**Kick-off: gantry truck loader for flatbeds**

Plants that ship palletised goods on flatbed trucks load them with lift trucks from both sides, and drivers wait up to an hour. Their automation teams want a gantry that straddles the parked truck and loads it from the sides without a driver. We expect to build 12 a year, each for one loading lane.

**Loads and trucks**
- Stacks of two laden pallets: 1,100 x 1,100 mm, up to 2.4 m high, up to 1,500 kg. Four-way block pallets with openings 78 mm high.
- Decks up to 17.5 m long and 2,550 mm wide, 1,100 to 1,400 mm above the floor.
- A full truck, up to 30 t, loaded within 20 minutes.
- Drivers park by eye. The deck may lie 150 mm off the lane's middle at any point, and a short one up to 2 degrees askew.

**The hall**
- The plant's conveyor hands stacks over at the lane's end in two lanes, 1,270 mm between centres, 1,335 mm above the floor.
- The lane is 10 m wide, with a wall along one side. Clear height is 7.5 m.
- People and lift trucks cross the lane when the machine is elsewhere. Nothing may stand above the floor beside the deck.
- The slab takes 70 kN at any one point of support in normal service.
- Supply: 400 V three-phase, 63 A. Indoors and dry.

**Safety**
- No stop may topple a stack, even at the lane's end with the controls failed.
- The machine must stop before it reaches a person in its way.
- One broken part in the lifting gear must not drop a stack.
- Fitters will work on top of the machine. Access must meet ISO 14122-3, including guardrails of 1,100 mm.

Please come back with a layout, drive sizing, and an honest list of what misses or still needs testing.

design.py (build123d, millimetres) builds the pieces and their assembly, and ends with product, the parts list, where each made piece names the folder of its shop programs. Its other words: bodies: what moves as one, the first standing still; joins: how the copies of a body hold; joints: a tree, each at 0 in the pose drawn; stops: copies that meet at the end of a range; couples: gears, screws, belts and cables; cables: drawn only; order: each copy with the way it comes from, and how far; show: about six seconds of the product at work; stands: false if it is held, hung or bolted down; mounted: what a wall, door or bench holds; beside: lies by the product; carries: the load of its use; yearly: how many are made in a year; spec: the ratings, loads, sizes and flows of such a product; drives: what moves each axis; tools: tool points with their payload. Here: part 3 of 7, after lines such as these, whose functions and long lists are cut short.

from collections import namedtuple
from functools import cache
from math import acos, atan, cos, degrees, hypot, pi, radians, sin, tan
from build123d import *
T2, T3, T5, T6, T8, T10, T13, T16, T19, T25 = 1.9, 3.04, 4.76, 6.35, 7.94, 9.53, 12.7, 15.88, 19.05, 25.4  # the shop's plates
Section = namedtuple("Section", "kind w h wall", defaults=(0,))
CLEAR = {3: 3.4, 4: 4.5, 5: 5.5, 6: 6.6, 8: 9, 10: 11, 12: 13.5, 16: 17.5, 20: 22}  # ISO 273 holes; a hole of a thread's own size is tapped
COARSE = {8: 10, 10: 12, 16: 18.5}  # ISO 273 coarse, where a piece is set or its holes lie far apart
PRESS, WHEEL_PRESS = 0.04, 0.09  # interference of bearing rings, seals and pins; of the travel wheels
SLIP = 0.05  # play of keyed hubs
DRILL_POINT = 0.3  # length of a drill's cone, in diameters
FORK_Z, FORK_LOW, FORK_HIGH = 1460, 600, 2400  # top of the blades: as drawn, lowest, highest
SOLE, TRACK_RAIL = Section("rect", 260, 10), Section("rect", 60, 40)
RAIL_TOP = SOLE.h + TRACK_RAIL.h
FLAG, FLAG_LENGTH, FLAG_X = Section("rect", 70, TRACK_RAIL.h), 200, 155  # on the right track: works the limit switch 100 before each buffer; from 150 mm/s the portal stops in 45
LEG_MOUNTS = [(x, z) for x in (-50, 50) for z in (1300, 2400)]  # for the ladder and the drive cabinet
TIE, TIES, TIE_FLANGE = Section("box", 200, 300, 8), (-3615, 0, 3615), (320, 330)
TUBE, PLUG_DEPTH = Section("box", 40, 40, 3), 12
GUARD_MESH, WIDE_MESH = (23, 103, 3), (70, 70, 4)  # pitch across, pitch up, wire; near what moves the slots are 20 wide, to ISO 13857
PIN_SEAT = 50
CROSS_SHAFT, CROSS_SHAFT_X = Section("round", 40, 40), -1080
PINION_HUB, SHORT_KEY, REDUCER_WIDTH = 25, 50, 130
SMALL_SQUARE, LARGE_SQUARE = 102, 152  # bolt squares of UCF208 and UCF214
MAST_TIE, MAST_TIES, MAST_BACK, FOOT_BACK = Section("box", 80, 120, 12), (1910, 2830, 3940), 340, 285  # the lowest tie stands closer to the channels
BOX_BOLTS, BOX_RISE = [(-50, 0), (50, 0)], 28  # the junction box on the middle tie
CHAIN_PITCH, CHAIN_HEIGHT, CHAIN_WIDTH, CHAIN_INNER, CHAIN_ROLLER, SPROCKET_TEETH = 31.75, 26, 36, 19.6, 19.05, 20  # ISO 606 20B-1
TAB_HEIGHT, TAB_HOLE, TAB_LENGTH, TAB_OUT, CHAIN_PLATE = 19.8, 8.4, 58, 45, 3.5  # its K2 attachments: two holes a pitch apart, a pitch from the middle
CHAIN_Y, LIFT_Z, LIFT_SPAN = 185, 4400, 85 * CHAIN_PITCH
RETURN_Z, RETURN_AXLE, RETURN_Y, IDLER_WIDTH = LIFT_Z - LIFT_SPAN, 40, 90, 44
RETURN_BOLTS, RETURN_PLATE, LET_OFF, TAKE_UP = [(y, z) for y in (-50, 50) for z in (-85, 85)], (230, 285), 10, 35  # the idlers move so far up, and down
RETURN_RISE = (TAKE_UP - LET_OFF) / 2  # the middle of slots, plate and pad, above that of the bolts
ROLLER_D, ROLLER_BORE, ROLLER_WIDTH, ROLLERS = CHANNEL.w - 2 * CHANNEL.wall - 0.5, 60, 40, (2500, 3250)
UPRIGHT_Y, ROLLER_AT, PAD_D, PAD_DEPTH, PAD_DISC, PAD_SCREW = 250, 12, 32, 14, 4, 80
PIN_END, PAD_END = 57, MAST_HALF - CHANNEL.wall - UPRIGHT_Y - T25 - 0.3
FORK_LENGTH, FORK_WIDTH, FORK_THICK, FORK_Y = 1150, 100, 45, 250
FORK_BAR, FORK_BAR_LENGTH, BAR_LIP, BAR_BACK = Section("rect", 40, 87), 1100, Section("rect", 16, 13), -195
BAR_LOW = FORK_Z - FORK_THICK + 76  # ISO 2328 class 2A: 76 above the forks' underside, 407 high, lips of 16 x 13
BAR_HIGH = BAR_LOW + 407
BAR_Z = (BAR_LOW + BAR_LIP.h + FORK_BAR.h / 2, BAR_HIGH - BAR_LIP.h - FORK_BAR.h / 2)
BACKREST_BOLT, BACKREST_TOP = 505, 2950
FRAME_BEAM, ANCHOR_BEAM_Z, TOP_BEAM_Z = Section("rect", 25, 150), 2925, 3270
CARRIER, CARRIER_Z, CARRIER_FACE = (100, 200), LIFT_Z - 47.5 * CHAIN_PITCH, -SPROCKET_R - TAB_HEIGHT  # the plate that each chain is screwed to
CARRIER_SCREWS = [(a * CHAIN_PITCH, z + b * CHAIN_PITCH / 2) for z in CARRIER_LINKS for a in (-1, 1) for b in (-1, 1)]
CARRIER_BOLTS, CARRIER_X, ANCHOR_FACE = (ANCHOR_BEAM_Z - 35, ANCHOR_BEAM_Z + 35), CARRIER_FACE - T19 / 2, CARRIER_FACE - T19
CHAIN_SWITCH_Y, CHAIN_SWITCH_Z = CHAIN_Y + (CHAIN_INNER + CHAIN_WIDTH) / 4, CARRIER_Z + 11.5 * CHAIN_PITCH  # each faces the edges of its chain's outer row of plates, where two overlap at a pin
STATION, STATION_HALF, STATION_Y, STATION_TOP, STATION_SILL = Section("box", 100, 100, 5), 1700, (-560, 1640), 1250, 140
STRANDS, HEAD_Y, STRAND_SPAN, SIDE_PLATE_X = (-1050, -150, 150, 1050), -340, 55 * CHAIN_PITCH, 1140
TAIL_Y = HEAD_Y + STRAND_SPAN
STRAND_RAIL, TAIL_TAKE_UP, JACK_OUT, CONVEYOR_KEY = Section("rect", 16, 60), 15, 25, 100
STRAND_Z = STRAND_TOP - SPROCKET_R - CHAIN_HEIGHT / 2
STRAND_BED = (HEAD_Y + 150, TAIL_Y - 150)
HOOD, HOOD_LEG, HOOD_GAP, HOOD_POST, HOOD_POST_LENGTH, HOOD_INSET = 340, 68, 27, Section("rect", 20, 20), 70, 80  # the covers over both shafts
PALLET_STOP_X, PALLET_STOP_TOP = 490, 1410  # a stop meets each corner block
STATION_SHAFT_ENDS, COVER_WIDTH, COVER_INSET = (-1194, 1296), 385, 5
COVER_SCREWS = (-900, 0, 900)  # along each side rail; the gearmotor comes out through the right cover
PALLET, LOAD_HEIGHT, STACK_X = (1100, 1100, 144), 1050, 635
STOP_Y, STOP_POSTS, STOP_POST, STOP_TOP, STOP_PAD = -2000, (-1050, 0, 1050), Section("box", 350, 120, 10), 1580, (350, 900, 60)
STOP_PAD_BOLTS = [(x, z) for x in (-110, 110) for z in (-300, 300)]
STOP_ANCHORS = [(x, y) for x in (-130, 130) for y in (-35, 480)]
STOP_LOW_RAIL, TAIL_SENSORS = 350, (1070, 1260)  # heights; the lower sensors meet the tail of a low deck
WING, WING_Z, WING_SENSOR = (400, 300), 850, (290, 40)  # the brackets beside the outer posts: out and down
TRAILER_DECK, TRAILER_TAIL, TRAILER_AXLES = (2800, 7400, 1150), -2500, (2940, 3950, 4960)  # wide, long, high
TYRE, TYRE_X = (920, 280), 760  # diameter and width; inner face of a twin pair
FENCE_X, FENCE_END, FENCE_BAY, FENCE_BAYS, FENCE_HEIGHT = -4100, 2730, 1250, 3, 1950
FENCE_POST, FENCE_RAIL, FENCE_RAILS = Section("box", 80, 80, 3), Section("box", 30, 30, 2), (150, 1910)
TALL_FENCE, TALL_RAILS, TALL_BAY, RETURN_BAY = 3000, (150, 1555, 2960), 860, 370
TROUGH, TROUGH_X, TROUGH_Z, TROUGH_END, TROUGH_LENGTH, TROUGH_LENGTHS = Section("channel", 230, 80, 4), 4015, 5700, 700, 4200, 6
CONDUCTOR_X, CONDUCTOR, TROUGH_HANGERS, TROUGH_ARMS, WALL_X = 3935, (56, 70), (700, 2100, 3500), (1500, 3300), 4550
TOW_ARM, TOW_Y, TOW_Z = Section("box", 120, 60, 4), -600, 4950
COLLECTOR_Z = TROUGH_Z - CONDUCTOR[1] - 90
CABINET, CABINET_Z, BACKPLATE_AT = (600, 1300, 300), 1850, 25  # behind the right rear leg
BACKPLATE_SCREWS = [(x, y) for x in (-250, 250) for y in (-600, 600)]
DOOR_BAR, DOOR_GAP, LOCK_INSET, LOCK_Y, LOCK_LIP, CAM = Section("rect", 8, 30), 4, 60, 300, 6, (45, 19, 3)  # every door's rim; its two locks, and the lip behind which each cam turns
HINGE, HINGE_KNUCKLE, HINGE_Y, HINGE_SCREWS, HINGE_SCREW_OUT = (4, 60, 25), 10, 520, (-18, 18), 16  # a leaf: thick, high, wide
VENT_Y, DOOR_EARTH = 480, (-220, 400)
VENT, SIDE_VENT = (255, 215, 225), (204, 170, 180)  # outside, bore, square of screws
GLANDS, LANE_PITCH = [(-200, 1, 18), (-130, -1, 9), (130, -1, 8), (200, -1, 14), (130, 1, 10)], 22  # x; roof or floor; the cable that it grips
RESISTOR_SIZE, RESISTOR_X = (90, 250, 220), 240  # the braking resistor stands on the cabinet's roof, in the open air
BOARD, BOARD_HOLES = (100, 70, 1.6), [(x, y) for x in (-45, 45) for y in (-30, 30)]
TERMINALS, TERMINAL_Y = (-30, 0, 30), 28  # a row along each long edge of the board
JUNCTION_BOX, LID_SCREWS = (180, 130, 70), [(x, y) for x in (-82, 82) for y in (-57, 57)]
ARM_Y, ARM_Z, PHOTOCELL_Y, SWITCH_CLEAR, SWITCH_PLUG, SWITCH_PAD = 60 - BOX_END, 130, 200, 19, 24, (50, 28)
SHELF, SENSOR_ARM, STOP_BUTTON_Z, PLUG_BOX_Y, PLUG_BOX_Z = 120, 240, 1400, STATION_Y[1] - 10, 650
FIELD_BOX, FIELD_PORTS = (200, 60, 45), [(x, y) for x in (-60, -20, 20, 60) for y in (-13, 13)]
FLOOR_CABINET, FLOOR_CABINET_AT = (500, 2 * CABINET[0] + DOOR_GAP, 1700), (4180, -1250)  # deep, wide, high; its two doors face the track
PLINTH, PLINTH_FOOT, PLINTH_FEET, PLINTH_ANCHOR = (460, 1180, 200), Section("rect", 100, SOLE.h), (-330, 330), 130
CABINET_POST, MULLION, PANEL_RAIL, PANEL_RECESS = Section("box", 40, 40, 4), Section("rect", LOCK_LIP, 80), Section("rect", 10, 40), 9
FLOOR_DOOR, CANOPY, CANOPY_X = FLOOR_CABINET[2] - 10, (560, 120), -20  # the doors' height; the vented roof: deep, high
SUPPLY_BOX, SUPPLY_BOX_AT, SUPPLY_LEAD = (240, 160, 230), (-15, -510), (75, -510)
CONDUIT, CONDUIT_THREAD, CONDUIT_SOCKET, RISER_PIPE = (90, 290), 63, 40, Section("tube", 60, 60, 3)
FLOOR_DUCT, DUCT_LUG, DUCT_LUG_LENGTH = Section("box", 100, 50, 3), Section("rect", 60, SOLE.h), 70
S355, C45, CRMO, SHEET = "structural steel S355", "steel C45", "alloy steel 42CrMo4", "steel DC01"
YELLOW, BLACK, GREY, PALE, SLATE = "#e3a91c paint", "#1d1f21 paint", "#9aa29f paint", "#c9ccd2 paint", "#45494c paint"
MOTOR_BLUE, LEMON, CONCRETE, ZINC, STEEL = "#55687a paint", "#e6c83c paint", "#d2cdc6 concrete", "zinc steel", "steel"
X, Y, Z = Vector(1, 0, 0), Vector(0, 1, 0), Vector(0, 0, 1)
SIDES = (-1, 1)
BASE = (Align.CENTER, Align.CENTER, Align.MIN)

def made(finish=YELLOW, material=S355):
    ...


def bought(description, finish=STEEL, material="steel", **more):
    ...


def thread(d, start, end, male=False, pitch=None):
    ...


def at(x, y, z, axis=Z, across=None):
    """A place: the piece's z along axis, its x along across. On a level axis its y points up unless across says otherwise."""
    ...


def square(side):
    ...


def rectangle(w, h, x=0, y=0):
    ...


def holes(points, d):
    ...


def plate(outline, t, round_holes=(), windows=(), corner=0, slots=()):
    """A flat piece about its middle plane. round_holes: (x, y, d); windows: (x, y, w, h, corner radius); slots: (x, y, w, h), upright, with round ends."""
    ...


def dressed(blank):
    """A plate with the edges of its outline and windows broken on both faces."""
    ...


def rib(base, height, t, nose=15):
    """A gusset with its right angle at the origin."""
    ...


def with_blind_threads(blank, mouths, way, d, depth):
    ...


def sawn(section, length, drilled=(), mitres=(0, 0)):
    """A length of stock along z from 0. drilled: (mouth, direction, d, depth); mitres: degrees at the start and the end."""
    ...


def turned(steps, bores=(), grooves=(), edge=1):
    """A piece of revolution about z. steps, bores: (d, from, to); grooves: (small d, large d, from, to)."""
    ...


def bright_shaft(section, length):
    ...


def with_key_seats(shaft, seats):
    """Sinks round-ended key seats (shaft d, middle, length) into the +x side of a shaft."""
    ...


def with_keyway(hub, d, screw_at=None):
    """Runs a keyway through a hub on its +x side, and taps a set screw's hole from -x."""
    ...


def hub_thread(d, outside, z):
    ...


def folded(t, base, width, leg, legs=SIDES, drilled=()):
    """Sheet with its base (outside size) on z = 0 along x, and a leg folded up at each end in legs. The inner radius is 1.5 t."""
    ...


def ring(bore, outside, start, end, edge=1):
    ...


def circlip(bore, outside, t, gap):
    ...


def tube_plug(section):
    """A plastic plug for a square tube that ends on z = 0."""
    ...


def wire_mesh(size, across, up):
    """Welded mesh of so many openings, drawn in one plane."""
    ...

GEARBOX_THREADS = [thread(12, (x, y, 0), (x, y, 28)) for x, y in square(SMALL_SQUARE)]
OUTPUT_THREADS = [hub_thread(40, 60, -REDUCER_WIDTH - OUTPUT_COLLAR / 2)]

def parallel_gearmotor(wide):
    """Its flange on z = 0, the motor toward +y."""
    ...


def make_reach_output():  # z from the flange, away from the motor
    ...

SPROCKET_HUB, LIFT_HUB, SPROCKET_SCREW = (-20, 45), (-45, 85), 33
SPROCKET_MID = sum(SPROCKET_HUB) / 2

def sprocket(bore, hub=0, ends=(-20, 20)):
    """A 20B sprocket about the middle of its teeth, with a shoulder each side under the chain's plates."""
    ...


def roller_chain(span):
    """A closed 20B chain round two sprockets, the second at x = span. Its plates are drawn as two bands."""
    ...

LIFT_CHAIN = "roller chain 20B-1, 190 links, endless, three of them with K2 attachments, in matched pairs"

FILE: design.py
@bought(LIFT_CHAIN, "blackened steel")
def make_chain_attachment():  # the bent wing of an outer link's plate, which runs with the carriage: its seat on z = 0, x from the chain's middle
    inner, outer, rim = CHAIN_WIDTH / 2 - CHAIN_PLATE, CHAIN_WIDTH / 2, TAB_HEIGHT - CHAIN_HEIGHT / 2
    with BuildPart() as part:
        with BuildSketch(Plane.XZ) as wing:
            Polygon((inner, 0), (TAB_OUT, 0), (TAB_OUT, CHAIN_PLATE), (outer, CHAIN_PLATE), (outer, rim), (inner, rim), align=None)
            fillet(wing.vertices().sort_by_distance((inner, 0))[0], CHAIN_PLATE + 2)
            fillet(wing.vertices().sort_by_distance((outer, CHAIN_PLATE))[0], 2)
        extrude(amount=TAB_LENGTH / 2, both=True)
        with Locations((CHAIN_PITCH, 0)), GridLocations(0, CHAIN_PITCH, 1, 2):
            Hole(TAB_HOLE / 2)
    return part.part


IDLER_IN, IDLER_OUT = CHAIN_Y - IDLER_WIDTH / 2, CHAIN_Y + IDLER_WIDTH / 2
ARM_IN = RETURN_Y - T13 / 2
RETURN_AXLE_END = [(PIN_SEAT, ARM_IN, IDLER_IN), (RETURN_AXLE + PRESS / 2, IDLER_IN, IDLER_OUT + 7)]
RETURN_AXLE_STEPS = [*[(d, -end, -start) for d, start, end in reversed(RETURN_AXLE_END)], (56, -ARM_IN, ARM_IN), *RETURN_AXLE_END]
RETURN_AXLE_GROOVES = [(37.5, 41, -IDLER_OUT - 1.85, -IDLER_OUT), (37.5, 41, IDLER_OUT, IDLER_OUT + 1.85)]  # DIN 471
RETURN_PAD_X = FOOT_BACK - MAST_TIE.w - T25
RETURN_X = RETURN_PAD_X - T19


@made(STEEL)
def make_return_axle():
    return turned(RETURN_AXLE_STEPS, grooves=RETURN_AXLE_GROOVES)


@made(BLACK)
def make_return_arm():  # about the return axle
    rise = MAST_TIES[0] - RETURN_Z
    return plate([(-55, -35), (-30, -55), (50, -55), (RETURN_X, rise - 120), (RETURN_X, rise + 120), (-55, 35)], T13, [(0, 0, PIN_SEAT + 0.5)])


@made(BLACK)
def make_return_plate():  # slotted, to take up the chains. The drive's whole rated pull on the idlers would ask 30 kN of each upper or lower M16
    return plate(rectangle(*RETURN_PLATE, y=RETURN_RISE), T19, corner=8, slots=[(y, z + RETURN_RISE, CLEAR[16], CLEAR[16] + LET_OFF + TAKE_UP) for y, z in RETURN_BOLTS])


RETURN_PAD = RETURN_PLATE[1] + 2 * LET_OFF


@made(BLACK)
def make_return_pad():
    return plate(rectangle(RETURN_PLATE[0], RETURN_PAD, y=RETURN_RISE), T25, holes(RETURN_BOLTS, 16), corner=8)


@made(BLACK)
def make_tension_lug():  # on the pad, about the jack screw that pushes the idlers down
    return plate(rectangle(46, 80, x=5), T19, [(0, 0, 12)], corner=3)


# ================================================================ fork carriage


@made(SLATE)
def make_upright():  # x from the mast's axis, y from the bed
    foot, top = BAR_LOW + BAR_LIP.h + 2, ROLLERS[1] + 100
    outline = [(BAR_BACK, foot), (-60, foot), (65, 2100), (65, top), (BAR_BACK, top)]
    windows = [(-90, z, 80, 230, 30) for z in (2170, 2720)] + [(-125, 1780, 60, 230, 25)]
    return plate(outline, T25, [(0, z, PIN_SEAT + 0.5) for z in ROLLERS], windows)


ROLLER_END = ROLLER_AT + ROLLER_WIDTH
ROLLER_PIN_STEPS = [(PIN_SEAT, -T25 + 4, 0), (74, 0, ROLLER_AT), (ROLLER_BORE + PRESS / 2, ROLLER_AT, PIN_END)]
ROLLER_PIN_GROOVE = [(57, 61, ROLLER_END, ROLLER_END + 2.15)]  # DIN 471
PAD_FLOOR, PAD_THREAD_END = PIN_END - PAD_DEPTH, 4
DISC, DISC_AT = Section("round", 30, 30), PAD_FLOOR + 1
SIDE_PAD_STEPS = [(PAD_D + 0.08, DISC_AT + PAD_DISC, PAD_END)]


@made(STEEL)
def make_roller_pin():  # z from the upright's outer face; a bolt through it sets the side pad from inside the carriage
    with BuildPart() as part:
        add(turned(ROLLER_PIN_STEPS, grooves=ROLLER_PIN_GROOVE))
        Hole(6)
        for d, floor in ((CLEAR[12], PAD_THREAD_END), (PAD_D, PAD_FLOOR)):
            with Locations((0, 0, floor)):
                Cylinder(d / 2, PIN_END, align=BASE, mode=Mode.SUBTRACT)
        with Locations(at(0, 0, PAD_THREAD_END, -Z)):
            Cone(CLEAR[12] / 2, 0, DRILL_POINT * CLEAR[12], align=BASE, mode=Mode.SUBTRACT)
    return part.part


@made("white plastic", "acetal (POM)")
def make_side_pad():  # runs on the channel's web
    return turned(SIDE_PAD_STEPS)


@made(STEEL)
def make_pad_disc():  # between the bolt's tip and the pad
    return sawn(DISC, PAD_DISC)


MAST_ROLLER = "sealed mast roller bearing 60 x 149.5 x 40"


@bought(MAST_ROLLER)
def make_mast_roller_inner():
    return ring(ROLLER_BORE, 88, ROLLER_AT, ROLLER_END)


@bought(MAST_ROLLER)
def make_mast_roller():
    return ring(88.1, ROLLER_D, ROLLER_AT + 1, ROLLER_END - 1, edge=3)


@bought("circlip DIN 471 60 x 2", "blackened steel", "spring steel", flexible=True)
def make_large_circlip():
    return circlip(57, 69, 2, 6)


@made(BLACK)
def make_fork_bar():  # one piece with its lip, which is on +y and flush with the face on -x
    through = lambda y, d: ((FORK_BAR.w / 2, 0, FORK_BAR_LENGTH / 2 + y), -X, d, FORK_BAR.w)
    with BuildPart() as part:
        add(sawn(FORK_BAR, FORK_BAR_LENGTH, [through(-BACKREST_BOLT, 16), through(0, 18), through(BACKREST_BOLT, 16)]))
        with Locations((-FORK_BAR.w / 2, FORK_BAR.h / 2, 0)):
            Box(BAR_LIP.w, BAR_LIP.h, FORK_BAR_LENGTH, align=Align.MIN)
    return part.part


def frame_beam(heights=(), d=0, y=CHAIN_Y):
    """A beam between the uprights, with holes y to each side of its middle, at these heights above it."""
    return sawn(FRAME_BEAM, 2 * UPRIGHT_Y, [((FRAME_BEAM.w / 2, -z, UPRIGHT_Y + s * y), -X, d, FRAME_BEAM.w) for s in SIDES for z in heights])


@made(SLATE)
def make_anchor_beam():  # takes both chain carriers
    return frame_beam([z - ANCHOR_BEAM_Z for z in CARRIER_BOLTS], COARSE[16])


@made(SLATE)
def make_top_beam():  # holds the two switches that see a chain break or fall slack
    return frame_beam([CHAIN_SWITCH_Z - TOP_BEAM_Z], 18, CHAIN_SWITCH_Y)


@made(SLATE)
def make_frame_beam():
    return frame_beam()


@made(SLATE)
def make_anchor_lug():  # on the anchor beam, about the jack screw by which the carriage rests on its chain carrier
    back, side = 5 - T19 / 2 - FRAME_BEAM.w, UPRIGHT_Y - CHAIN_Y
    return plate([(back, -30), (13, -30), (13, side), (back, side)], T25, [(0, 0, 12)])


@made(ZINC)
def make_chain_carrier():  # its jack screw is set until both chains share the load, then its two bolts are tightened
    return plate(rectangle(*CARRIER), T19, [*holes(CARRIER_SCREWS, 8), *[(0, z - CARRIER_Z, 16) for z in CARRIER_BOLTS]], corner=5)


@made(BLACK)
def make_backrest():  # y from the bed
    half, foot, sill, leg = FORK_BAR_LENGTH / 2, BAR_LOW + BAR_LIP.h, 2130, 95
    outline = [(half - leg, foot), (half, foot), (half, BACKREST_TOP), (-half, BACKREST_TOP), (-half, foot), (leg - half, foot), (leg - half, sill), (half - leg, sill)]
    windows = [(x * 212, 2305 + row * 250, 172, 210, 15) for x in range(-2, 3) for row in range(3)]
    return dressed(plate(outline, T16, [(s * BACKREST_BOLT, z, CLEAR[16]) for s in SIDES for z in BAR_Z], windows, corner=15))


HOOK_TOP, LOCK_X = BAR_HIGH - FORK_Z + 28, BAR_LIP.w / 2 + 1


@bought("forged fork ISO 2328 class 2A, 100 x 45 x 1150", "#303234 paint", threads=[thread(12, (LOCK_X, HOOK_TOP, 0), (LOCK_X, BAR_HIGH - FORK_Z, 0))])
def make_fork():  # from the carriage's face at the blade's top, the blade along -x
    t, high, low, grip = FORK_THICK, BAR_HIGH - FORK_Z, BAR_LOW - FORK_Z - 1, BAR_LIP.w + 0.5
    tip = -t - FORK_LENGTH
    with BuildPart() as part:
        with BuildSketch() as side:
            Polygon((tip, 0), (tip, -12), (tip + 500, -t), (0, -t), (0, HOOK_TOP), (-t, HOOK_TOP), (-t, 0), align=None)
            fillet(side.vertices().filter_by(lambda v: (v.X, v.Y) == (0, -t)), 50)
            fillet(side.vertices().filter_by(lambda v: (v.X, v.Y) == (-t, 0)), 15)
            Polygon((0, high), (grip, high), (grip, high - 12), (36, high - 12), (36, HOOK_TOP), (0, HOOK_TOP), align=None)
            Polygon((0, low - 24), (36, low - 24), (36, low + 12), (grip, low + 12), (grip, low), (0, low), align=None)
        extrude(amount=FORK_WIDTH / 2, both=True)
        with Locations(at(LOCK_X, high, 0, Y)):
            Cylinder(6, HOOK_TOP, align=BASE, mode=Mode.SUBTRACT)
    return part.part


# ================================================================ pickup station

STATION_FRONT, STATION_BACK = STATION_Y[0] + STATION.w / 2, STATION_Y[1] - STATION.w / 2
STATION_MID, STATION_INSIDE = sum(STATION_Y) / 2, STATION_Y[1] - STATION_Y[0] - 2 * STATION.w
STATION_BAY = STATION_HALF - 1.5 * STATION.w
STATION_LEG = STATION_TOP - SOLE.h
PANEL_HEIGHT, PANEL_Z = STATION_TOP - STATION_SILL - 2 * STATION.h + 50, (STATION_TOP + STATION_SILL) / 2
BEARER_LENGTH = SIDE_PLATE_X - 1.5 * T13
BED_LENGTH = STRAND_BED[1] - STRAND_BED[0]
STATION_KEYS = [(40, x - (SPROCKET_MID if x > 0 else -SPROCKET_MID) - STATION_SHAFT_ENDS[0], SHORT_KEY) for x in STRANDS]
STATION_SHAFT_KEYS = [*STATION_KEYS, (40, SIDE_PLATE_X + REDUCER_WIDTH / 2 - STATION_SHAFT_ENDS[0], CONVEYOR_KEY)]
STATION_FOOT = Section("rect", 160, SOLE.h)


@made(GREY)
def make_station_foot():
    return sawn(STATION_FOOT, 220, [((0, SOLE.h / 2, 185), -Y, CLEAR[16], SOLE.h)])


@made(GREY)
def make_station_leg():
    return sawn(STATION, STATION_LEG)


@bought("tube plug 100 x 100", GREY.replace("paint", "plastic"), "LDPE")
def make_station_plug():
    return tube_plug(STATION)


@made(GREY)
def make_station_cross_rail():
    return sawn(STATION, STATION_BAY)


@made(GREY)
def make_station_side_rail():
    return sawn(STATION, STATION_INSIDE, [((0, STATION.h / 2, STATION_INSIDE / 2 + y), -Y, 6, STATION.wall) for y in COVER_SCREWS])


@made(GREY)
def make_station_bearer():
    return sawn(STATION, BEARER_LENGTH)


@made(GREY)
def make_station_cheek():  # x along the track, y from the shafts, which drop into its two slots; jack screws push the tail back to tension the chains
    front, back, top, slot = STATION_Y[0] + STATION.w, STATION_Y[1] - STATION.w, STATION_TOP - STRAND_Z, 21
    lug = lambda y, slide: [(y + 95, top), (y + 95, 72), (y + slot + slide, 72), (y + slot + slide, -slot), (y - slot, -slot), (y - slot, 72), (y - 95, 72), (y - 95, top)]
    outline = [(front, -190), (back, -190), (back, top), *lug(TAIL_Y, TAIL_TAKE_UP), *lug(HEAD_Y, 0), (front, top)]
    slots = [(TAIL_Y + a + TAIL_TAKE_UP / 2, b, CLEAR[12] + TAIL_TAKE_UP, CLEAR[12], 6.5) for a, b in square(SMALL_SQUARE)]
    return plate(outline, T13, [(HEAD_Y + a, b, CLEAR[12]) for a, b in square(SMALL_SQUARE)], slots)


@made(GREY)
def make_jack_lug():  # x out from the cheek
    return plate(rectangle(JACK_OUT + 18, 40, x=JACK_OUT / 2 + 9), T13, [(JACK_OUT, 0, 12)])


@made(GREY)
def make_pallet_stop():  # x along the track, y from the floor; the chains slip under a stack that has met it, so both lanes square up
    face, front, top = -PALLET[1] / 2, STATION_Y[0], STATION_TOP
    outline = [(front - 40, top - 60), (front, top - 60), (front, top), (face + 45, top), (face + 45, top + 30), (face, top + 75), (face, PALLET_STOP_TOP), (front - 20, PALLET_STOP_TOP), (front - 40, top + 100)]
    return plate(outline, T19)


HOOD_LENGTHS = (STRANDS[3] - STRANDS[2] - 2 * HOOD_GAP, 2 * (STRANDS[2] - HOOD_GAP))
HOOD_SCREW, HOOD_THREAD = HOOD / 2 - 20, 16


def hood_screws(length):
    return [s * (length / 2 - 33) for s in SIDES]


def hood(length):
    """A cover over a station shaft and its sprockets' nips; only the chains' top runs stand above it."""
    return folded(T3, HOOD, length, HOOD_LEG, drilled=[((HOOD_SCREW, y, 0), Z, CLEAR[8]) for y in hood_screws(length)])

@made(GREY, "mild steel S235")
def make_long_hood():
    return hood(HOOD_LENGTHS[0])


@made(GREY, "mild steel S235")
def make_short_hood():
    return hood(HOOD_LENGTHS[1])


@made(GREY)
def make_hood_post():
    return with_blind_threads(sawn(HOOD_POST, HOOD_POST_LENGTH), [(0, 0, HOOD_POST_LENGTH)], -Z, 8, HOOD_THREAD)


@made(GREY)
def make_station_bed():
    return plate(rectangle(2 * SIDE_PLATE_X - 10, BED_LENGTH), T3, [(s * STACK_X, PHOTOCELL_Y - sum(STRAND_BED) / 2, SWITCH_CLEAR) for s in SIDES])


@made(GREY)
def make_station_side_cover():  # about the line of its screws
    outline = rectangle(COVER_WIDTH, STATION_Y[1] - STATION_Y[0] - 2 * COVER_INSET, (STATION.w - COVER_WIDTH) / 2 - COVER_INSET)
    return plate(outline, T3, [(0, y, CLEAR[6]) for y in COVER_SCREWS], corner=10)


PANEL_SPANS = ((25, SIDE_PLATE_X - 3), (SIDE_PLATE_X + 3, STATION_HALF - 75))  # with a seam at the conveyor's side


@made(GREY, SHEET)
def make_station_panel():
    return plate(rectangle(PANEL_SPANS[0][1] - PANEL_SPANS[0][0], PANEL_HEIGHT), T2)


@made(GREY, SHEET)
def make_station_corner_panel():
    return plate(rectangle(PANEL_SPANS[1][1] - PANEL_SPANS[1][0], PANEL_HEIGHT), T2)


@made(GREY, SHEET)
def make_station_side_panel():
    return dressed(plate(rectangle(STATION_INSIDE + 50, PANEL_HEIGHT), T2, windows=[(0, 0, 500, PANEL_HEIGHT - 90, 10)]))


@made(STEEL)
def make_strand_rail():  # the chain's rollers run on it
    return sawn(STRAND_RAIL, BED_LENGTH)


@made(STEEL, C45)
def make_station_shaft():
    return with_key_seats(bright_shaft(CROSS_SHAFT, STATION_SHAFT_ENDS[1] - STATION_SHAFT_ENDS[0]), STATION_SHAFT_KEYS)


CONVEYOR_MOTOR = "servo motor 400 V 2 kW 4.5 A with brake and absolute encoder, on a parallel-shaft gearbox 150:1"


@bought(CONVEYOR_MOTOR, "#2c3036 paint", "cast iron", grams=48000, threads=GEARBOX_THREADS)
def make_conveyor_gearmotor():
    return parallel_gearmotor(190)


@bought(CONVEYOR_MOTOR, threads=OUTPUT_THREADS)
def make_conveyor_output():
    return make_reach_output()


@bought("chain sprocket 20B-1, 20 teeth, bore 40 with keyway", "blackened steel", threads=[hub_thread(40, 76, SPROCKET_SCREW)])
def make_station_sprocket():
    return with_keyway(sprocket(40 + SLIP, 76, SPROCKET_HUB), 40, SPROCKET_SCREW)


@bought("roller chain 20B-1, 130 links", "blackened steel")
def make_station_chain():
    return roller_chain(STRAND_SPAN)


@bought("four-way block pallet 1100 x 1100", "pine", "pine", prop=True)
def make_pallet():
    long, wide, high = PALLET
    with BuildPart() as part:
        with GridLocations(long - 190, 0, 2, 1):
            Box(190, wide, 22, align=BASE)
        Box(120, wide, 22, align=BASE)
        with Locations((0, 0, 22)), GridLocations(long / 2 - 60, wide / 2 - 60, 3, 3):
            Box(120, 120, 78, align=BASE)
        with Locations((0, 0, 100)):
            Box(long, wide, high - 100, align=BASE)
    return part.part


@bought("load of cartons in stretch film", "#8d7b69 plastic", "card", prop=True, grams=600000)
def make_load():
    with BuildPart() as part:
        Box(PALLET[0] - 10, PALLET[1] - 10, LOAD_HEIGHT, align=BASE)
        fillet(part.edges(), 20)
    return part.part


TRAILER = "flatbed trailer with three axles"
RAVE, DECK_BOARD = 160, 30


@bought(TRAILER, "#c9606a paint", prop=True, grams=1400000)
def make_trailer_deck():  # from its tail toward -y, with the headboard
    wide, long, high = TRAILER_DECK
    with BuildPart() as part:
        with Locations((0, -long / 2, high - RAVE)):
            Box(wide, long, RAVE, align=BASE)
            Box(wide - 40, long - 40, RAVE - DECK_BOARD, align=BASE, mode=Mode.SUBTRACT)
        with Locations((0, 30 - long, high)):
            Box(wide, 60, 300, align=BASE)
    return part.part


@bought(TRAILER, "#2a2526 paint", prop=True, grams=2200000)
def make_trailer_chassis():  # two beams, three axles and the landing legs
    wide, long, high = TRAILER_DECK
    top, hub = high - DECK_BOARD, TYRE[0] / 2
    with BuildPart() as part:
        with BuildSketch(Plane.YZ.offset(420), Plane.YZ.offset(-520)):
            Polygon((-30, top), (30 - long, top), (30 - long, top - 250), (1500 - long, top - 480), (-1500, top - 480), (-30, top - 250), align=None)
            with Locations(*[(-y, hub - 70) for y in TRAILER_AXLES]):
                Rectangle(400, 320, align=(Align.CENTER, Align.MIN))
            with Locations((600 - long, 0)):
                Rectangle(120, top, align=(Align.CENTER, Align.MIN))
                Rectangle(320, 30, align=(Align.CENTER, Align.MIN))
        extrude(amount=100, dir=X)
        with Locations(*[at(0, -y, hub, X) for y in TRAILER_AXLES]):
            Cylinder(65, 2 * TYRE_X)
    return part.part


@bought(TRAILER, "black rubber", prop=True, grams=170000)
def make_trailer_wheel():  # twin tyres on their rims
    d, width = TYRE
    outer = 2 * width + 40
    return turned([(d, 0, width), (0.6 * d, width, width + 40), (d, width + 40, outer)], grooves=[(0.25 * d, 0.56 * d, outer - 200, outer)], edge=18)


# ================================================================ truck stop

STOP_BASE = Section("rect", 400, SOLE.h)
STOP_PAD_Z = STOP_TOP - STOP_PAD[1] / 2
STOP_BAY = STOP_POSTS[2] - STOP_POST.w


@made(GREY)
def make_stop_base():  # z from 130 before the post's face
    return sawn(STOP_BASE, 660, [((x, SOLE.h / 2, y + 130), -Y, CLEAR[16], SOLE.h) for x, y in STOP_ANCHORS])


@made(GREY)
def make_stop_post():
    drilled = [((x, -STOP_POST.h / 2, STOP_PAD_Z + z - SOLE.h), Y, 10, STOP_POST.wall) for x, z in STOP_PAD_BOLTS]
    return sawn(STOP_POST, STOP_TOP - SOLE.h, drilled)


@made(GREY)
def make_stop_post_cap():
    return plate(rectangle(STOP_POST.w - 8, STOP_POST.h - 8), T6, corner=2 * STOP_POST.wall - 4)


@made(GREY)
def make_stop_strut():
    return rib(380, 950, T19, 40)


@made(PALE)
def make_stop_rail():
    return sawn(STATION, STOP_BAY)


@made(PALE)
def make_stop_panel():
    return plate(rectangle(STOP_BAY - 4, STOP_PAD[1] - 2 * STATION.h + 40), T5, [(0, z - STOP_PAD_Z, 18) for z in TAIL_SENSORS])


@made(GREY)
def make_stop_skirt():
    return dressed(plate(rectangle(STOP_BAY - 4, STOP_LOW_RAIL), T5))


@made(PALE)
def make_wing_top():
    return plate(rectangle(WING[0], STOP_POST.h - 40), T10, corner=5)


@made(PALE)
def make_wing_web():
    out, down = WING
    return plate([(0, 0), (out, 0), (out, 40), (out / 3, down), (0, down)], T8, [(*WING_SENSOR, 18)])


@bought("dock buffer 350 x 900 x 60, with moulded-in steel bushes", "#6c6740 rubber", "rubber")
def make_stop_pad():
    with BuildPart() as part:
        Box(*STOP_PAD, align=BASE)
        chamfer(part.edges().group_by(Axis.Z)[-1], 10)
        with Locations(*[(x, y, STOP_PAD[2]) for x, y in STOP_PAD_BOLTS]):
            CounterBoreHole(CLEAR[10] / 2, 15, 35)
    return part.part


# ================================================================ fence


@made()
def make_fence_foot():
    return sawn(STATION_FOOT, 220, [((0, SOLE.h / 2, z), -Y, CLEAR[16], SOLE.h) for z in (35, 185)])


@made()
def make_fence_post():
    return sawn(FENCE_POST, FENCE_HEIGHT - SOLE.h)


@bought("tube plug 80 x 80", "black plastic", "LDPE")
def make_fence_plug():
    return tube_plug(FENCE_POST)


@made()
def make_fence_rail():
    return sawn(FENCE_RAIL, FENCE_BAY - FENCE_POST.w)


@bought("welded steel mesh, openings 20 x 100, wire 3, panel 1751 x 1136", YELLOW)
def make_fence_mesh():  # hung with its slots level
    return wire_mesh(GUARD_MESH, 76, 11)


@made(LEMON)
def make_tall_fence_post():
    return sawn(FENCE_POST, TALL_FENCE - SOLE.h)


@made(LEMON)
def make_tall_fence_rail():
    return sawn(FENCE_RAIL, TALL_BAY - FENCE_POST.w)


@made(LEMON)
def make_narrow_fence_rail():
    return sawn(FENCE_RAIL, RETURN_BAY - FENCE_POST.w)


@bought("welded steel mesh 70 x 70 x 4, panel 770 x 2800", LEMON)
def make_tall_fence_mesh():
    return wire_mesh(WIDE_MESH, 11, 40)


@bought("welded steel mesh 70 x 70 x 4, panel 280 x 2800", LEMON)
def make_narrow_fence_mesh():
    return wire_mesh(WIDE_MESH, 4, 40)


# ================================================================ supply trough

WALL_BAR, WALL_BAR_Z, WALL_ANCHORS = Section("rect", 10, 80), TROUGH_Z - 550, (45, 595)
ARM_FROM = CONDUCTOR_X + 50
STRUT_RISE, STRUT_MITRES = 380, (-45, 45)
STRUT_LENGTH = STRUT_RISE * 2**0.5
TOW_REACH = CONDUCTOR_X - TIES[2] - TIE.w / 2 - TOW_ARM.w / 2
TOW_HEIGHT = COLLECTOR_Z - T13 - TOW_Z + 150


@made()
def make_trough():
    return sawn(TROUGH, TROUGH_LENGTH, [((CONDUCTOR_X - TROUGH_X, 0, z), Y, CLEAR[8], TROUGH.wall) for z in TROUGH_HANGERS])


@made()
def make_trough_arm():
    return sawn(TUBE, WALL_X - WALL_BAR.w - ARM_FROM)


@made()
def make_trough_strut():
    return sawn(TUBE, STRUT_LENGTH, mitres=STRUT_MITRES)


@made()
def make_wall_bar():
    return sawn(WALL_BAR, 640, [((WALL_BAR.w / 2, 0, z), -X, CLEAR[16], WALL_BAR.w) for z in WALL_ANCHORS])


@bought("enclosed conductor rail, 4 poles, 400 V 100 A", "#d9dad4 plastic", "PVC", threads=[thread(8, (0, 0, z), (0, -14, z)) for z in TROUGH_HANGERS])
def make_conductor_rail():  # hangs from y = 0, its slot down
    wide, high = CONDUCTOR
    with BuildPart() as part:
        with BuildSketch():
            Polygon(*rectangle(wide, high, y=-high / 2), align=None)
            Polygon(*rectangle(wide - 10, high - 24, y=-high / 2 - 7), align=None, mode=Mode.SUBTRACT)
            Polygon(*rectangle(14, 12, y=-high), align=None, mode=Mode.SUBTRACT)
        extrude(amount=TROUGH_LENGTH)
        with Locations(*[at(0, 0, z, -Y) for z in TROUGH_HANGERS]):
            Cylinder(4, 14, align=BASE, mode=Mode.SUBTRACT)
    return part.part


@made(GREY)
def make_tow_arm():
    return sawn(TOW_ARM, TOW_REACH)


@made(GREY)
def make_tow_post():
    return sawn(TOW_ARM, TOW_HEIGHT)


# ================================================================ sensors and signals


@made()
def make_shelf():  # carries any device with an M12 stud
    return plate(rectangle(SHELF, SHELF), T13, [(0, 0, 12)], corner=8)


@made(GREY)
def make_switch_pad():  # gives a thin wall the M18 x 1 thread
    return plate(rectangle(*SWITCH_PAD), T8, [(0, 0, 18)], corner=3)


LIMIT_X = FLAG_X + 10
TRACK_SENSOR, TRACK_SENSOR_SCREWS = (40, 80, 40), (-30, 30)  # its face is 12 above the floor; the screws pass beside the arm


@made()
def make_sensor_arm():
    return sawn(TUBE, SENSOR_ARM)


@made()
def make_track_sensor_plate():
    return plate(rectangle(*TRACK_SENSOR[:2]), T8, [(0, y, CLEAR[6]) for y in TRACK_SENSOR_SCREWS], corner=3)


STUD = [thread(12, (0, 0, 0), (0, 0, -12), male=True)]


def on_stud(body):
    with BuildPart() as part:
        add(body)
        Cylinder(6, 12, align=(Align.CENTER, Align.CENTER, Align.MAX))
    return part.part


def housing(w, d, h, lens=0):
    """A sensor's case on z = 0, with a round lens or button toward -y."""
    with BuildPart() as part:
        Box(w, d, h, align=BASE)
        fillet(part.edges().filter_by(Axis.Y), 6)
        if lens:
            with Locations(at(0, -d / 2, h / 2, -Y)):
                Cylinder(lens / 2, lens / 2, align=BASE)
    return part.part


@bought("current collector, 4 poles, 400 V 80 A, with floating tow link", "#8b8f90 plastic", "PA6", threads=STUD)
def make_collector():
    with BuildPart() as part:
        add(on_stud(housing(90, 200, 80)))
        Box(12, 140, 105, align=BASE)
        with Locations((0, 0, 100)):
            Box(CONDUCTOR[0] - 10.4, 180, 30, align=BASE)
    return part.part


@bought("amber flashing beacon 24 V 3 W", "#f07d1a plastic", "PC", threads=STUD, grams=450)
def make_beacon():
    return on_stud(turned([(100, 0, 40), (84, 40, 150)], edge=6))


@bought("signal tower, three lamps, 24 V 4 W", "#d9c65a plastic", "PC", threads=STUD, grams=600)
def make_signal_tower():
    return on_stud(turned([(70, 0, 15), (25, 15, 480), (60, 480, 740)], edge=3))


@bought("warning horn 24 V 5 W", "#2b2b2d plastic", "ABS", threads=STUD, grams=900)
def make_horn():
    with BuildPart() as part:
        add(on_stud(housing(90, 90, 120)))
        with Locations(at(0, -45, 80, -Y)):
            Cone(35, 75, 110, align=BASE)
    return part.part


@bought("IP camera 4 W, Ethernet with PoE", "#2b2b2d plastic", "ABS", threads=STUD, grams=700)
def make_camera():
    return on_stud(housing(80, 110, 110, 50))


@bought("laser position sensor 24 V 3 W, IO-Link, to 2 mm over 30 m", "#3a3c3e plastic", "ABS", threads=STUD, grams=800)
def make_position_sensor():
    return on_stud(housing(70, 110, 80, 40))


# One at each corner watches the floor at shin height: along the track 1.5 m ahead, and across to the truck's side. The portal stops in 0.6 m
@bought("safety laser scanner, 275 degrees, protective field 3 m, PL d, 24 V 4 W", "#2b2b2d plastic", "aluminium A380", threads=STUD, grams=700)
def make_safety_scanner():
    with BuildPart() as part:
        add(on_stud(housing(100, 100, 45)))
        with Locations((0, 0, 45)):
            Cone(34, 44, 35, align=BASE)
    return part.part


@bought("safe I/O and IO-Link field box, eight M12 sockets, Ethernet, 24 V 4 A, IP67", "#3a3c3e plastic", "PA6-GF30", threads=STUD, grams=650)
def make_field_box():
    with BuildPart() as part:
        add(on_stud(housing(*FIELD_BOX[:2], FIELD_BOX[2] - 8)))
        with Locations(*FIELD_PORTS):
            Cylinder(7, FIELD_BOX[2], align=BASE)
    return part.part


@bought("wireless bridge for safety Ethernet, 5 W, PoE, IP67", "#d8d2bd plastic", "PC", threads=STUD, grams=400)
def make_radio():  # one on the portal's corner post, and its mate on the station
    return on_stud(housing(70, 60, 110))


@bought("emergency stop button in a box, two contacts, 24 V 2 A", "#c4281e plastic", "PC", threads=STUD, grams=250)
def make_stop_button():
    return on_stud(housing(72, 65, 80, 40))


@bought("terminal box with keyed plug connectors, 400 V 63 A, IP65", SLATE, "aluminium A380", threads=STUD, grams=1200)
def make_plug_box():  # at the hall's supply, the conductor rail and the station
    return on_stud(housing(110, 80, 140, 50))


SWITCH_THREAD, SWITCH_LENGTH = 55, 69


@bought("thin lock nut M18 x 1", "brass", "brass C360", threads=[thread(18, (0, 0, 0), (0, 0, 4))])
def make_sensor_nut():
    with BuildPart() as part:
        with BuildSketch():
            RegularPolygon(12, 6, major_radius=False)
            Circle(9, mode=Mode.SUBTRACT)
        extrude(amount=4)
    return part.part


@bought("proximity sensor M18 x 1, range 8 mm, 24 V 20 mA, with M12 plug", "#2b2b2d plastic", "brass C360", grams=80, threads=[thread(18, (0, 0, 0), (0, 0, SWITCH_THREAD), male=True)])
def make_proximity_sensor():  # its face on z = 0
    return turned([(18, 0, SWITCH_THREAD), (12, SWITCH_THREAD, SWITCH_LENGTH)], edge=0.5)


@bought("block proximity sensor 80 x 40 x 40, range 20 mm, 24 V 20 mA, with M12 plug", "#2b2b2d plastic", "PA6-GF30", grams=250, threads=[thread(6, (0, y, 0), (0, y, -12)) for y in TRACK_SENSOR_SCREWS])
def make_track_sensor():  # hangs from z = 0 and reads the flags in the floor
    wide, long, high = TRACK_SENSOR
    with BuildPart() as part:
        Box(wide, long, high, align=(Align.CENTER, Align.CENTER, Align.MAX))
        with Locations(at(0, long / 2, -high / 2, Y)):
            Cylinder(6, 14, align=BASE)
        with Locations(*[(0, y, -12) for y in TRACK_SENSOR_SCREWS]):
            Cylinder(3, 12, align=BASE, mode=Mode.SUBTRACT)
    return part.part


@bought("diffuse photocell M18 x 1, 24 V 30 mA, with M12 plug", "#2b2b2d plastic", "brass C360", grams=70, threads=[thread(18, (0, 0, 0), (0, 0, SWITCH_THREAD), male=True)])
def make_photocell():  # sees a waiting pallet, the load on the forks, or what stands out beside the trailer
    return make_proximity_sensor()


@bought("ultrasonic sensor M18 x 1, range 1.3 m, 24 V 40 mA, with M12 plug", "#2b2b2d plastic", "brass C360", grams=70, threads=[thread(18, (0, 0, 0), (0, 0, SWITCH_THREAD), male=True)])
def make_ultrasonic_sensor():  # ranges the trailer's tail
    return make_proximity_sensor()


SCANNER_BRACKET, SCANNER_SCREWS, SCANNER_DROP, SCANNER_AT = (220, 150, 400), (-55, 55), 255, -15  # wide, foot, high


@made(material="mild steel S235")
def make_scanner_bracket():
    wide, foot, high = SCANNER_BRACKET
    return folded(T6, foot, wide, high, legs=(1,), drilled=[((SCANNER_AT, y, 0), Z, CLEAR[8]) for y in SCANNER_SCREWS])


@bought("laser scanner 905 nm class 1, 8 W, Ethernet with PoE, IP67", "#17191b plastic", "aluminium A380", grams=1600, threads=[thread(8, (0, y, 0), (0, y, -14)) for y in SCANNER_SCREWS])
def make_scanner():  # hangs from z = 0
    with BuildPart() as part:
        with BuildSketch():
            RectangleRounded(107.5, 155, 25)
        extrude(amount=-45)
        with Locations((0, 0, -45)):
            Cone(38, 52, 45, align=(Align.CENTER, Align.CENTER, Align.MAX))
        with Locations(*[(0, y, -14) for y in SCANNER_SCREWS]):
            Cylinder(4, 14, align=BASE, mode=Mode.SUBTRACT)
    return part.part


# ================================================================ drive cabinet and junction boxes

CABINET_MOUNTS = [(x, z - CABINET_Z) for x, z in LEG_MOUNTS]
CABINET_WALL, GLAND_Z = 2, 200
INSERTS = (14, 8, 9, *(16, 8, 12, 10, 10) * 2, 7, 7, 9, 7, 7)  # of the entry plate in the roof; each seals on its cable
LANES = [((k // 3 - 2.5) * LANE_PITCH, (k % 3 - 1) * LANE_PITCH) for k in range(len(INSERTS))]
ENCLOSURE = "sheet steel enclosure 600 x 1300 x 300, with cable glands and entry plate"
HINGE_HOLES = [s * HINGE_Y + y for s in SIDES for y in HINGE_SCREWS]
HINGE_SEATS = [Vector(-CABINET[0] / 2, y, CABINET[2] - HINGE_SCREW_OUT) for y in HINGE_HOLES]
RESISTOR_SEATS = [Vector(RESISTOR_X, CABINET[1] / 2, CABINET[2] / 2 + s * (RESISTOR_SIZE[1] / 2 + 10)) for s in SIDES]
SEAT_THREADS = [*[thread(5, seat, seat + 8 * X) for seat in HINGE_SEATS], *[thread(4, seat, seat - 8 * Y) for seat in RESISTOR_SEATS]]


@bought(ENCLOSURE, PALE, threads=[*[thread(8, (x, y, BACKPLATE_AT), (x, y, 6)) for x, y in BACKPLATE_SCREWS], *SEAT_THREADS])
def make_cabinet():  # its back on z = 0, y up
    wide, high, deep = CABINET
    with BuildPart() as part:
        Box(*CABINET, align=BASE)
        with Locations((0, 0, CABINET_WALL)):
            Box(wide - 2 * CABINET_WALL, high - 2 * CABINET_WALL, deep, align=BASE, mode=Mode.SUBTRACT)
        with Locations(*BACKPLATE_SCREWS):
            Cylinder(10, BACKPLATE_AT, align=BASE)
        with Locations(*[(wide / 2, s * LOCK_Y, deep) for s in SIDES]):
            Box(35, 60, LOCK_LIP, align=(Align.MAX, Align.CENTER, Align.MAX))
        with Locations(*[at(*seat, X) for seat in HINGE_SEATS]):
            Cylinder(7, 8, align=BASE)
            Cylinder(2.5, 8, align=BASE, mode=Mode.SUBTRACT)
        with Locations(*[at(*seat, -Y) for seat in RESISTOR_SEATS]):
            Cylinder(7, 8, align=BASE)
            Cylinder(2, 8, align=BASE, mode=Mode.SUBTRACT)
        with Locations(*[(x, y, 6) for x, y in BACKPLATE_SCREWS]):
            Cylinder(4, BACKPLATE_AT, align=BASE, mode=Mode.SUBTRACT)
        with Locations(*CABINET_MOUNTS):
            Cylinder(CLEAR[10] / 2, CABINET_WALL, align=BASE, mode=Mode.SUBTRACT)
        for x, s, d in GLANDS:
            with Locations(at(x, s * (high / 2 - CABINET_WALL), GLAND_Z, s * Y)):
                Cylinder(d / 2 + 9, 30, align=BASE)
                Cylinder(d / 2, 30, align=BASE, mode=Mode.SUBTRACT)
        with Locations(at(0, high / 2, GLAND_Z, Y)):
            Box(170, 100, 12, align=BASE)
        for (x, z), d in zip(LANES, INSERTS):
            with Locations(at(x, high / 2, GLAND_Z + z, Y)):
                Cylinder(d / 2, 30, mode=Mode.SUBTRACT)
    return part.part


def vent_holes(size, y):
    return [(0, y, size[1]), *[(u, y + v, CLEAR[4]) for u, v in square(size[2])]]


def door_skin(high, openings=()):
    """Its locks are toward +x."""
    locks = [(CABINET[0] / 2 - LOCK_INSET, s * LOCK_Y, SWITCH_CLEAR) for s in SIDES]
    return dressed(plate(rectangle(CABINET[0], high), T2, [*locks, *openings], corner=2))


def door_stile(high):
    """Both of a door's stiles are tapped for the hinges, so that it hangs on either side."""
    return sawn(DOOR_BAR, high, [((DOOR_BAR.w / 2, HINGE_SCREW_OUT - DOOR_BAR.h / 2, high / 2 + y), -X, 5, DOOR_BAR.w) for y in HINGE_HOLES])


@made(PALE, SHEET)
def make_cabinet_door():
    return door_skin(CABINET[1], [(*DOOR_EARTH, CLEAR[6]), *vent_holes(VENT, -VENT_Y), *vent_holes(VENT, VENT_Y)])


@made(PALE)
def make_short_door_stile():
    return door_stile(CABINET[1])


@made(PALE)
def make_door_rail():
    return sawn(DOOR_BAR, CABINET[0] - 2 * DOOR_BAR.w)


DOOR_HINGE = "screw-on cabinet hinge 50 x 60, 180 degrees"


def hinge_leaf(side):
    """A leaf on z = 0, toward side along x; the pin lies along y. The leaf toward +x has the middle knuckle."""
    thick, high, wide = HINGE
    with BuildPart() as part:
        with Locations((side * (wide + HINGE_KNUCKLE / 2 + 0.5) / 2, 0)):
            Box(wide - HINGE_KNUCKLE / 2 - 0.5, high, thick, align=BASE)
        for y in (0,) if side > 0 else (-high / 3, high / 3):
            with Locations((side * wide / 2, y)):
                Box(wide, high / 3, thick, align=BASE)
            with Locations(at(0, y, HINGE_KNUCKLE / 2, Y)):
                Cylinder(HINGE_KNUCKLE / 2, high / 3)
        with Locations(at(0, 0, HINGE_KNUCKLE / 2, Y)):
            Cylinder(2.5 + SLIP * (side > 0), high, mode=Mode.SUBTRACT if side > 0 else Mode.ADD)
        with Locations(*[(side * HINGE_SCREW_OUT, y) for y in HINGE_SCREWS]):
            Hole(CLEAR[5] / 2)
    return part.part


@bought(DOOR_HINGE, ZINC)
def make_frame_leaf():
    return hinge_leaf(-1)


@bought(DOOR_HINGE, ZINC)
def make_door_leaf():
    return hinge_leaf(1)


LOCK_GRIP = T2 + DOOR_BAR.h + LOCK_LIP


@bought("quarter-turn cabinet lock M18 x 1, grip 38, for a square key", "chrome", "zinc", threads=[thread(18, (0, 0, 0), (0, 0, -16), male=True), thread(6, (0, 0, -LOCK_GRIP), (0, 0, 15 - LOCK_GRIP))])
def make_door_lock():  # from the door's face; locked, as one piece
    with BuildPart() as part:
        add(turned([(14, -LOCK_GRIP, -16), (18, -16, 0), (26, 0, 5)], edge=0.5))
        Box(8, 8, 5, align=BASE, mode=Mode.SUBTRACT)
        with Locations((0, 0, -LOCK_GRIP)):
            Cylinder(3, 15, align=BASE, mode=Mode.SUBTRACT)
    return part.part


@bought("tongue 45 for a quarter-turn lock", ZINC)
def make_lock_tongue():  # its square seat isn't drawn
    reach, wide, thick = CAM
    return plate(rectangle(reach + wide / 2, wide, x=(reach - wide / 2) / 2), thick, [(0, 0, CLEAR[6])], corner=5)


def vent_hood(size, deep):
    """A louvred hood with a filter mat, on z = 0."""
    side, bore, screws = size
    with BuildPart() as part:
        with BuildSketch():
            RectangleRounded(side, side, 8)
        extrude(amount=deep)
        Cylinder(bore / 2, deep - 5, align=BASE, mode=Mode.SUBTRACT)
        with Locations((0, 0, deep)), GridLocations(0, 12, 1, bore // 12):
            Box(bore - 5, 7, 12, mode=Mode.SUBTRACT)
        with Locations(*square(screws)):
            Cylinder(2, 14, align=BASE, mode=Mode.SUBTRACT)
    return part.part


def filter_fan(size, deep):
    bore = size[1]
    with BuildPart() as part:
        add(vent_hood(size, deep))
        Box(bore, 8, 4, align=BASE)
        Cylinder(0.21 * bore, 0.7 * deep, align=BASE)
        with Locations((0, 0, 0.4 * deep)), PolarLocations(0.32 * bore, 7):
            Box(0.29 * bore, 0.7 * deep, 2, rotation=(35, 0, 0))
    return part.part


def vent_threads(size):
    return [thread(4, (x, y, 0), (x, y, 14)) for x, y in square(size[2])]


@bought("filter fan 255 x 255, 24 V 20 W, 230 m3/h", "#c9ccd2 plastic", "ABS V0", grams=2000, threads=vent_threads(VENT))
def make_filter_fan():  # blows in at the foot of the door: 850 W of losses warm its air by 12 K
    return filter_fan(VENT, 60)


@bought("outlet filter 255 x 255", "#c9ccd2 plastic", "ABS V0", grams=550, threads=vent_threads(VENT))
def make_outlet_filter():
    return vent_hood(VENT, 25)


def module(w, h, deep):
    """A cabinet device on z = 0, with a screw tab and a plain step above and below."""
    with BuildPart() as part:
        Box(min(w, 30), h + 36, 3, align=BASE)
        Box(w, h, deep - 12, align=BASE)
        Box(w - 6, h - 40, deep, align=BASE)
        with GridLocations(0, h + 20, 1, 2):
            Hole(CLEAR[4] / 2)
    return part.part


DRIVE_SIZE, PLC_SIZE, SUPPLY_SIZE, BREAKER_SIZE, CONTACTOR_SIZE, DUCT_SIZE = (90, 250, 220), (190, 110, 90), (70, 110, 125), (75, 110, 85), (55, 110, 115), (40, 440, 60)
CONTROL_BREAKER_SIZE, BRANCH_SIZE, FUSES_SIZE, SWITCH_SIZE = (45, 110, 75), (280, 110, 85), (70, 110, 100), (60, 110, 110)


@bought("frequency drive 400 V 7.5 kW, 18 A, 36 A peak, with brake output, encoder input and safe torque off", "#33373b plastic", "PC-ABS V0", grams=4800)
def make_frequency_drive():
    return module(*DRIVE_SIZE)


@bought("two-axis servo drive 400 V, 2 x 6 A, 15 A peak, with brake outputs and safe torque off", "#33373b plastic", "PC-ABS V0", grams=4500)
def make_servo_drive():
    return module(*DRIVE_SIZE)


@bought("safety PLC with I/O and Ethernet, 24 V 20 W", "#5d6b75 plastic", "PC-ABS V0", grams=1100)
def make_safety_controller():
    return module(*PLC_SIZE)


@bought("power supply 400 V to 24 V 20 A, with fuse", "aluminium", "aluminium 5052-H32", grams=1200)
def make_power_supply():
    return module(*SUPPLY_SIZE)


@bought("main switch and circuit breaker, 3 poles and earth terminal, 400 V 50 A", "white plastic", "PC V0", grams=700)
def make_main_breaker():
    return module(*BREAKER_SIZE)


@bought("circuit breaker, 3 poles, 400 V 6 A", "white plastic", "PC V0", grams=350)
def make_control_breaker():
    return module(*CONTROL_BREAKER_SIZE)


@bought("row of six 3-pole circuit breakers on a 63 A busbar, 400 V: 2 x 25 A, 2 x 20 A, 2 x 10 A", "white plastic", "PC V0", grams=2400)
def make_branch_breakers():
    return module(*BRANCH_SIZE)


@bought("electronic fuse block 24 V, ten channels of 1 to 10 A", "#5d6b75 plastic", "PC-ABS V0", grams=300)
def make_fuse_block():
    return module(*FUSES_SIZE)


@bought("Ethernet switch, twelve ports, four with PoE, 24 V 40 W", "#5d6b75 plastic", "aluminium 5052-H32", grams=900)
def make_ethernet_switch():
    return module(*SWITCH_SIZE)


@bought("safety contactor, 3 poles, 400 V 65 A, coil 24 V", "#45494c plastic", "PC V0", grams=900)
def make_contactor():
    return module(*CONTACTOR_SIZE)


@bought("braking resistor 30 ohm 2 kW in a guard, with thermostat", "aluminium", "aluminium 5052-H32", grams=4000)
def make_braking_resistor():
    return module(*RESISTOR_SIZE)


EARTH_SIZE = (20, 110, 50)


@bought("earth terminal bar, 63 A", "brass", "brass C360", grams=250)
def make_earth_bar():
    return module(*EARTH_SIZE)


@bought("slotted wire duct 40 x 60", "#b8bcbd plastic", "PVC", grams=300)
def make_wire_duct():
    return module(*DUCT_SIZE)


TOP_ROW, DRIVE_ROW, LOW_ROW, BOTTOM_ROW = 490, 190, -150, -480
EARTH_X, BREAKER_X, CONTROL_X, CONTACTORS, SWITCH_X, PLC_X, SUPPLY_X, FUSES_X, DRIVE_PITCH = -250, -200, -137, (-85, -27), 37, 170, -137, 120, 104

# on the backplate: piece, size, x, y, lying
DEVICES = [
    (make_earth_bar, EARTH_SIZE, EARTH_X, TOP_ROW, False),
    (make_main_breaker, BREAKER_SIZE, BREAKER_X, TOP_ROW, False),
    (make_control_breaker, CONTROL_BREAKER_SIZE, CONTROL_X, TOP_ROW, False),
    *[(make_contactor, CONTACTOR_SIZE, x, TOP_ROW, False) for x in CONTACTORS],
    (make_ethernet_switch, SWITCH_SIZE, SWITCH_X, TOP_ROW, False),
    (make_safety_controller, PLC_SIZE, PLC_X, TOP_ROW, False),
    *[(make_wire_duct, DUCT_SIZE, 0, y, True) for y in (375, -350)],
    *[(make_servo_drive if k % 2 else make_frequency_drive, DRIVE_SIZE, k * DRIVE_PITCH, DRIVE_ROW, False) for k in range(-2, 3)],
    (make_frequency_drive, DRIVE_SIZE, 2 * DRIVE_PITCH, LOW_ROW, False),
    (make_branch_breakers, BRANCH_SIZE, 0, LOW_ROW, False),
    (make_power_supply, SUPPLY_SIZE, SUPPLY_X, BOTTOM_ROW, False),
    (make_fuse_block, FUSES_SIZE, FUSES_X, BOTTOM_ROW, False),
]


def device_screws(size, x, y, lying):
    return [(x + s * (size[1] / 2 + 10) * lying, y + s * (size[1] / 2 + 10) * (not lying)) for s in SIDES]


def backplate(size, screws, devices):
    tapped = [hole for device in devices for hole in holes(device_screws(*device[1:]), 4)]
    return plate(rectangle(*size), T5, [*holes(screws, COARSE[8]), *tapped], corner=5)


@made(ZINC, "mild steel S235")
def make_backplate():
    return backplate((526, 1240), BACKPLATE_SCREWS, DEVICES)


@made("green plastic", "FR4")
def make_sensor_board():  # fuses 24 V for a mast's five sensor lines, and gathers their signals
    with BuildPart() as part:
        Box(*BOARD, align=BASE)
        with Locations(*BOARD_HOLES):
            Hole(1.6)
    return part.part


BOX_WALL, BOX_BOSS, BOX_GLAND_Z = 3, 22, 34
JUNCTION = "die-cast junction box 180 x 130 x 70 for indoors, with cable glands"


@bought(JUNCTION, SLATE, "aluminium A380", threads=[*[thread(3, (x, y, BOX_BOSS), (x, y, BOX_BOSS - 8)) for x, y in BOARD_HOLES], *[thread(4, (x, y, JUNCTION_BOX[2]), (x, y, JUNCTION_BOX[2] - 14)) for x, y in LID_SCREWS]])
def make_junction_box():  # its back on z = 0, y up
    wide, high, deep = JUNCTION_BOX
    with BuildPart() as part:
        with BuildSketch():
            RectangleRounded(wide, high, 8)
        extrude(amount=deep)
        with BuildSketch(Plane.XY.offset(BOX_WALL)):
            RectangleRounded(wide - 2 * BOX_WALL, high - 2 * BOX_WALL, 5)
            with Locations(*LID_SCREWS):
                Circle(7, mode=Mode.SUBTRACT)
        extrude(amount=deep, mode=Mode.SUBTRACT)
        with Locations(*BOARD_HOLES):
            Cylinder(4, BOX_BOSS, align=BASE)
        with Locations(*[(x, y, BOX_BOSS - 8) for x, y in BOARD_HOLES]):
            Cylinder(1.5, 8, align=BASE, mode=Mode.SUBTRACT)
        with Locations(*[(x, y, deep - 14) for x, y in LID_SCREWS]):
            Cylinder(2, 14, align=BASE, mode=Mode.SUBTRACT)
        with Locations(*BOX_BOLTS):
            Cylinder(CLEAR[12] / 2, BOX_WALL, align=BASE, mode=Mode.SUBTRACT)
        with Locations(*[at(x, s * (high / 2 - BOX_WALL), BOX_GLAND_Z, s * Y) for x in TERMINALS for s in SIDES]):
            Cylinder(11, 22, align=BASE)
            Cylinder(6, 22, align=BASE, mode=Mode.SUBTRACT)
    return part.part


@made(SLATE, SHEET)
def make_junction_lid():
    return plate(rectangle(*JUNCTION_BOX[:2]), T2, holes(LID_SCREWS, CLEAR[4]), corner=8)


# ================================================================ floor cabinet

PLINTH_WALL, PLINTH_INSIDE = PLINTH[2] - T8, PLINTH[0] - 2 * T5
CARCASS_Z, CARCASS_HEIGHT, CARCASS_MID, CARCASS_TOP = PLINTH[2] + T5, FLOOR_CABINET[2] - 2 * T5, PLINTH[2] + FLOOR_CABINET[2] / 2, PLINTH[2] + FLOOR_CABINET[2]
SIDE_BAY, BACK_BAY = (size - 2 * CABINET_POST.w for size in FLOOR_CABINET[:2])
PANEL_RAIL_X = (FLOOR_CABINET[0] - CABINET_POST.w) / 2 - 5
CONDUIT_Z = CARCASS_TOP + CANOPY[1] + T13 + SUPPLY_BOX[2]
RISER_FOOT, RISER_TOP = CONDUIT_Z + CONDUIT[1] - CONDUIT_SOCKET, TROUGH_Z - RAIL_TOP - T5


def plinth_wall(long, x):
    """A wall of the plinth, notched at x for a floor duct."""
    half, high = FLOOR_DUCT.w / 2 + 1, FLOOR_DUCT.h + 1
    return plate([(-long / 2, 0), (x - half, 0), (x - half, high), (x + half, high), (x + half, 0), (long / 2, 0), (long / 2, PLINTH_WALL), (-long / 2, PLINTH_WALL)], T5)
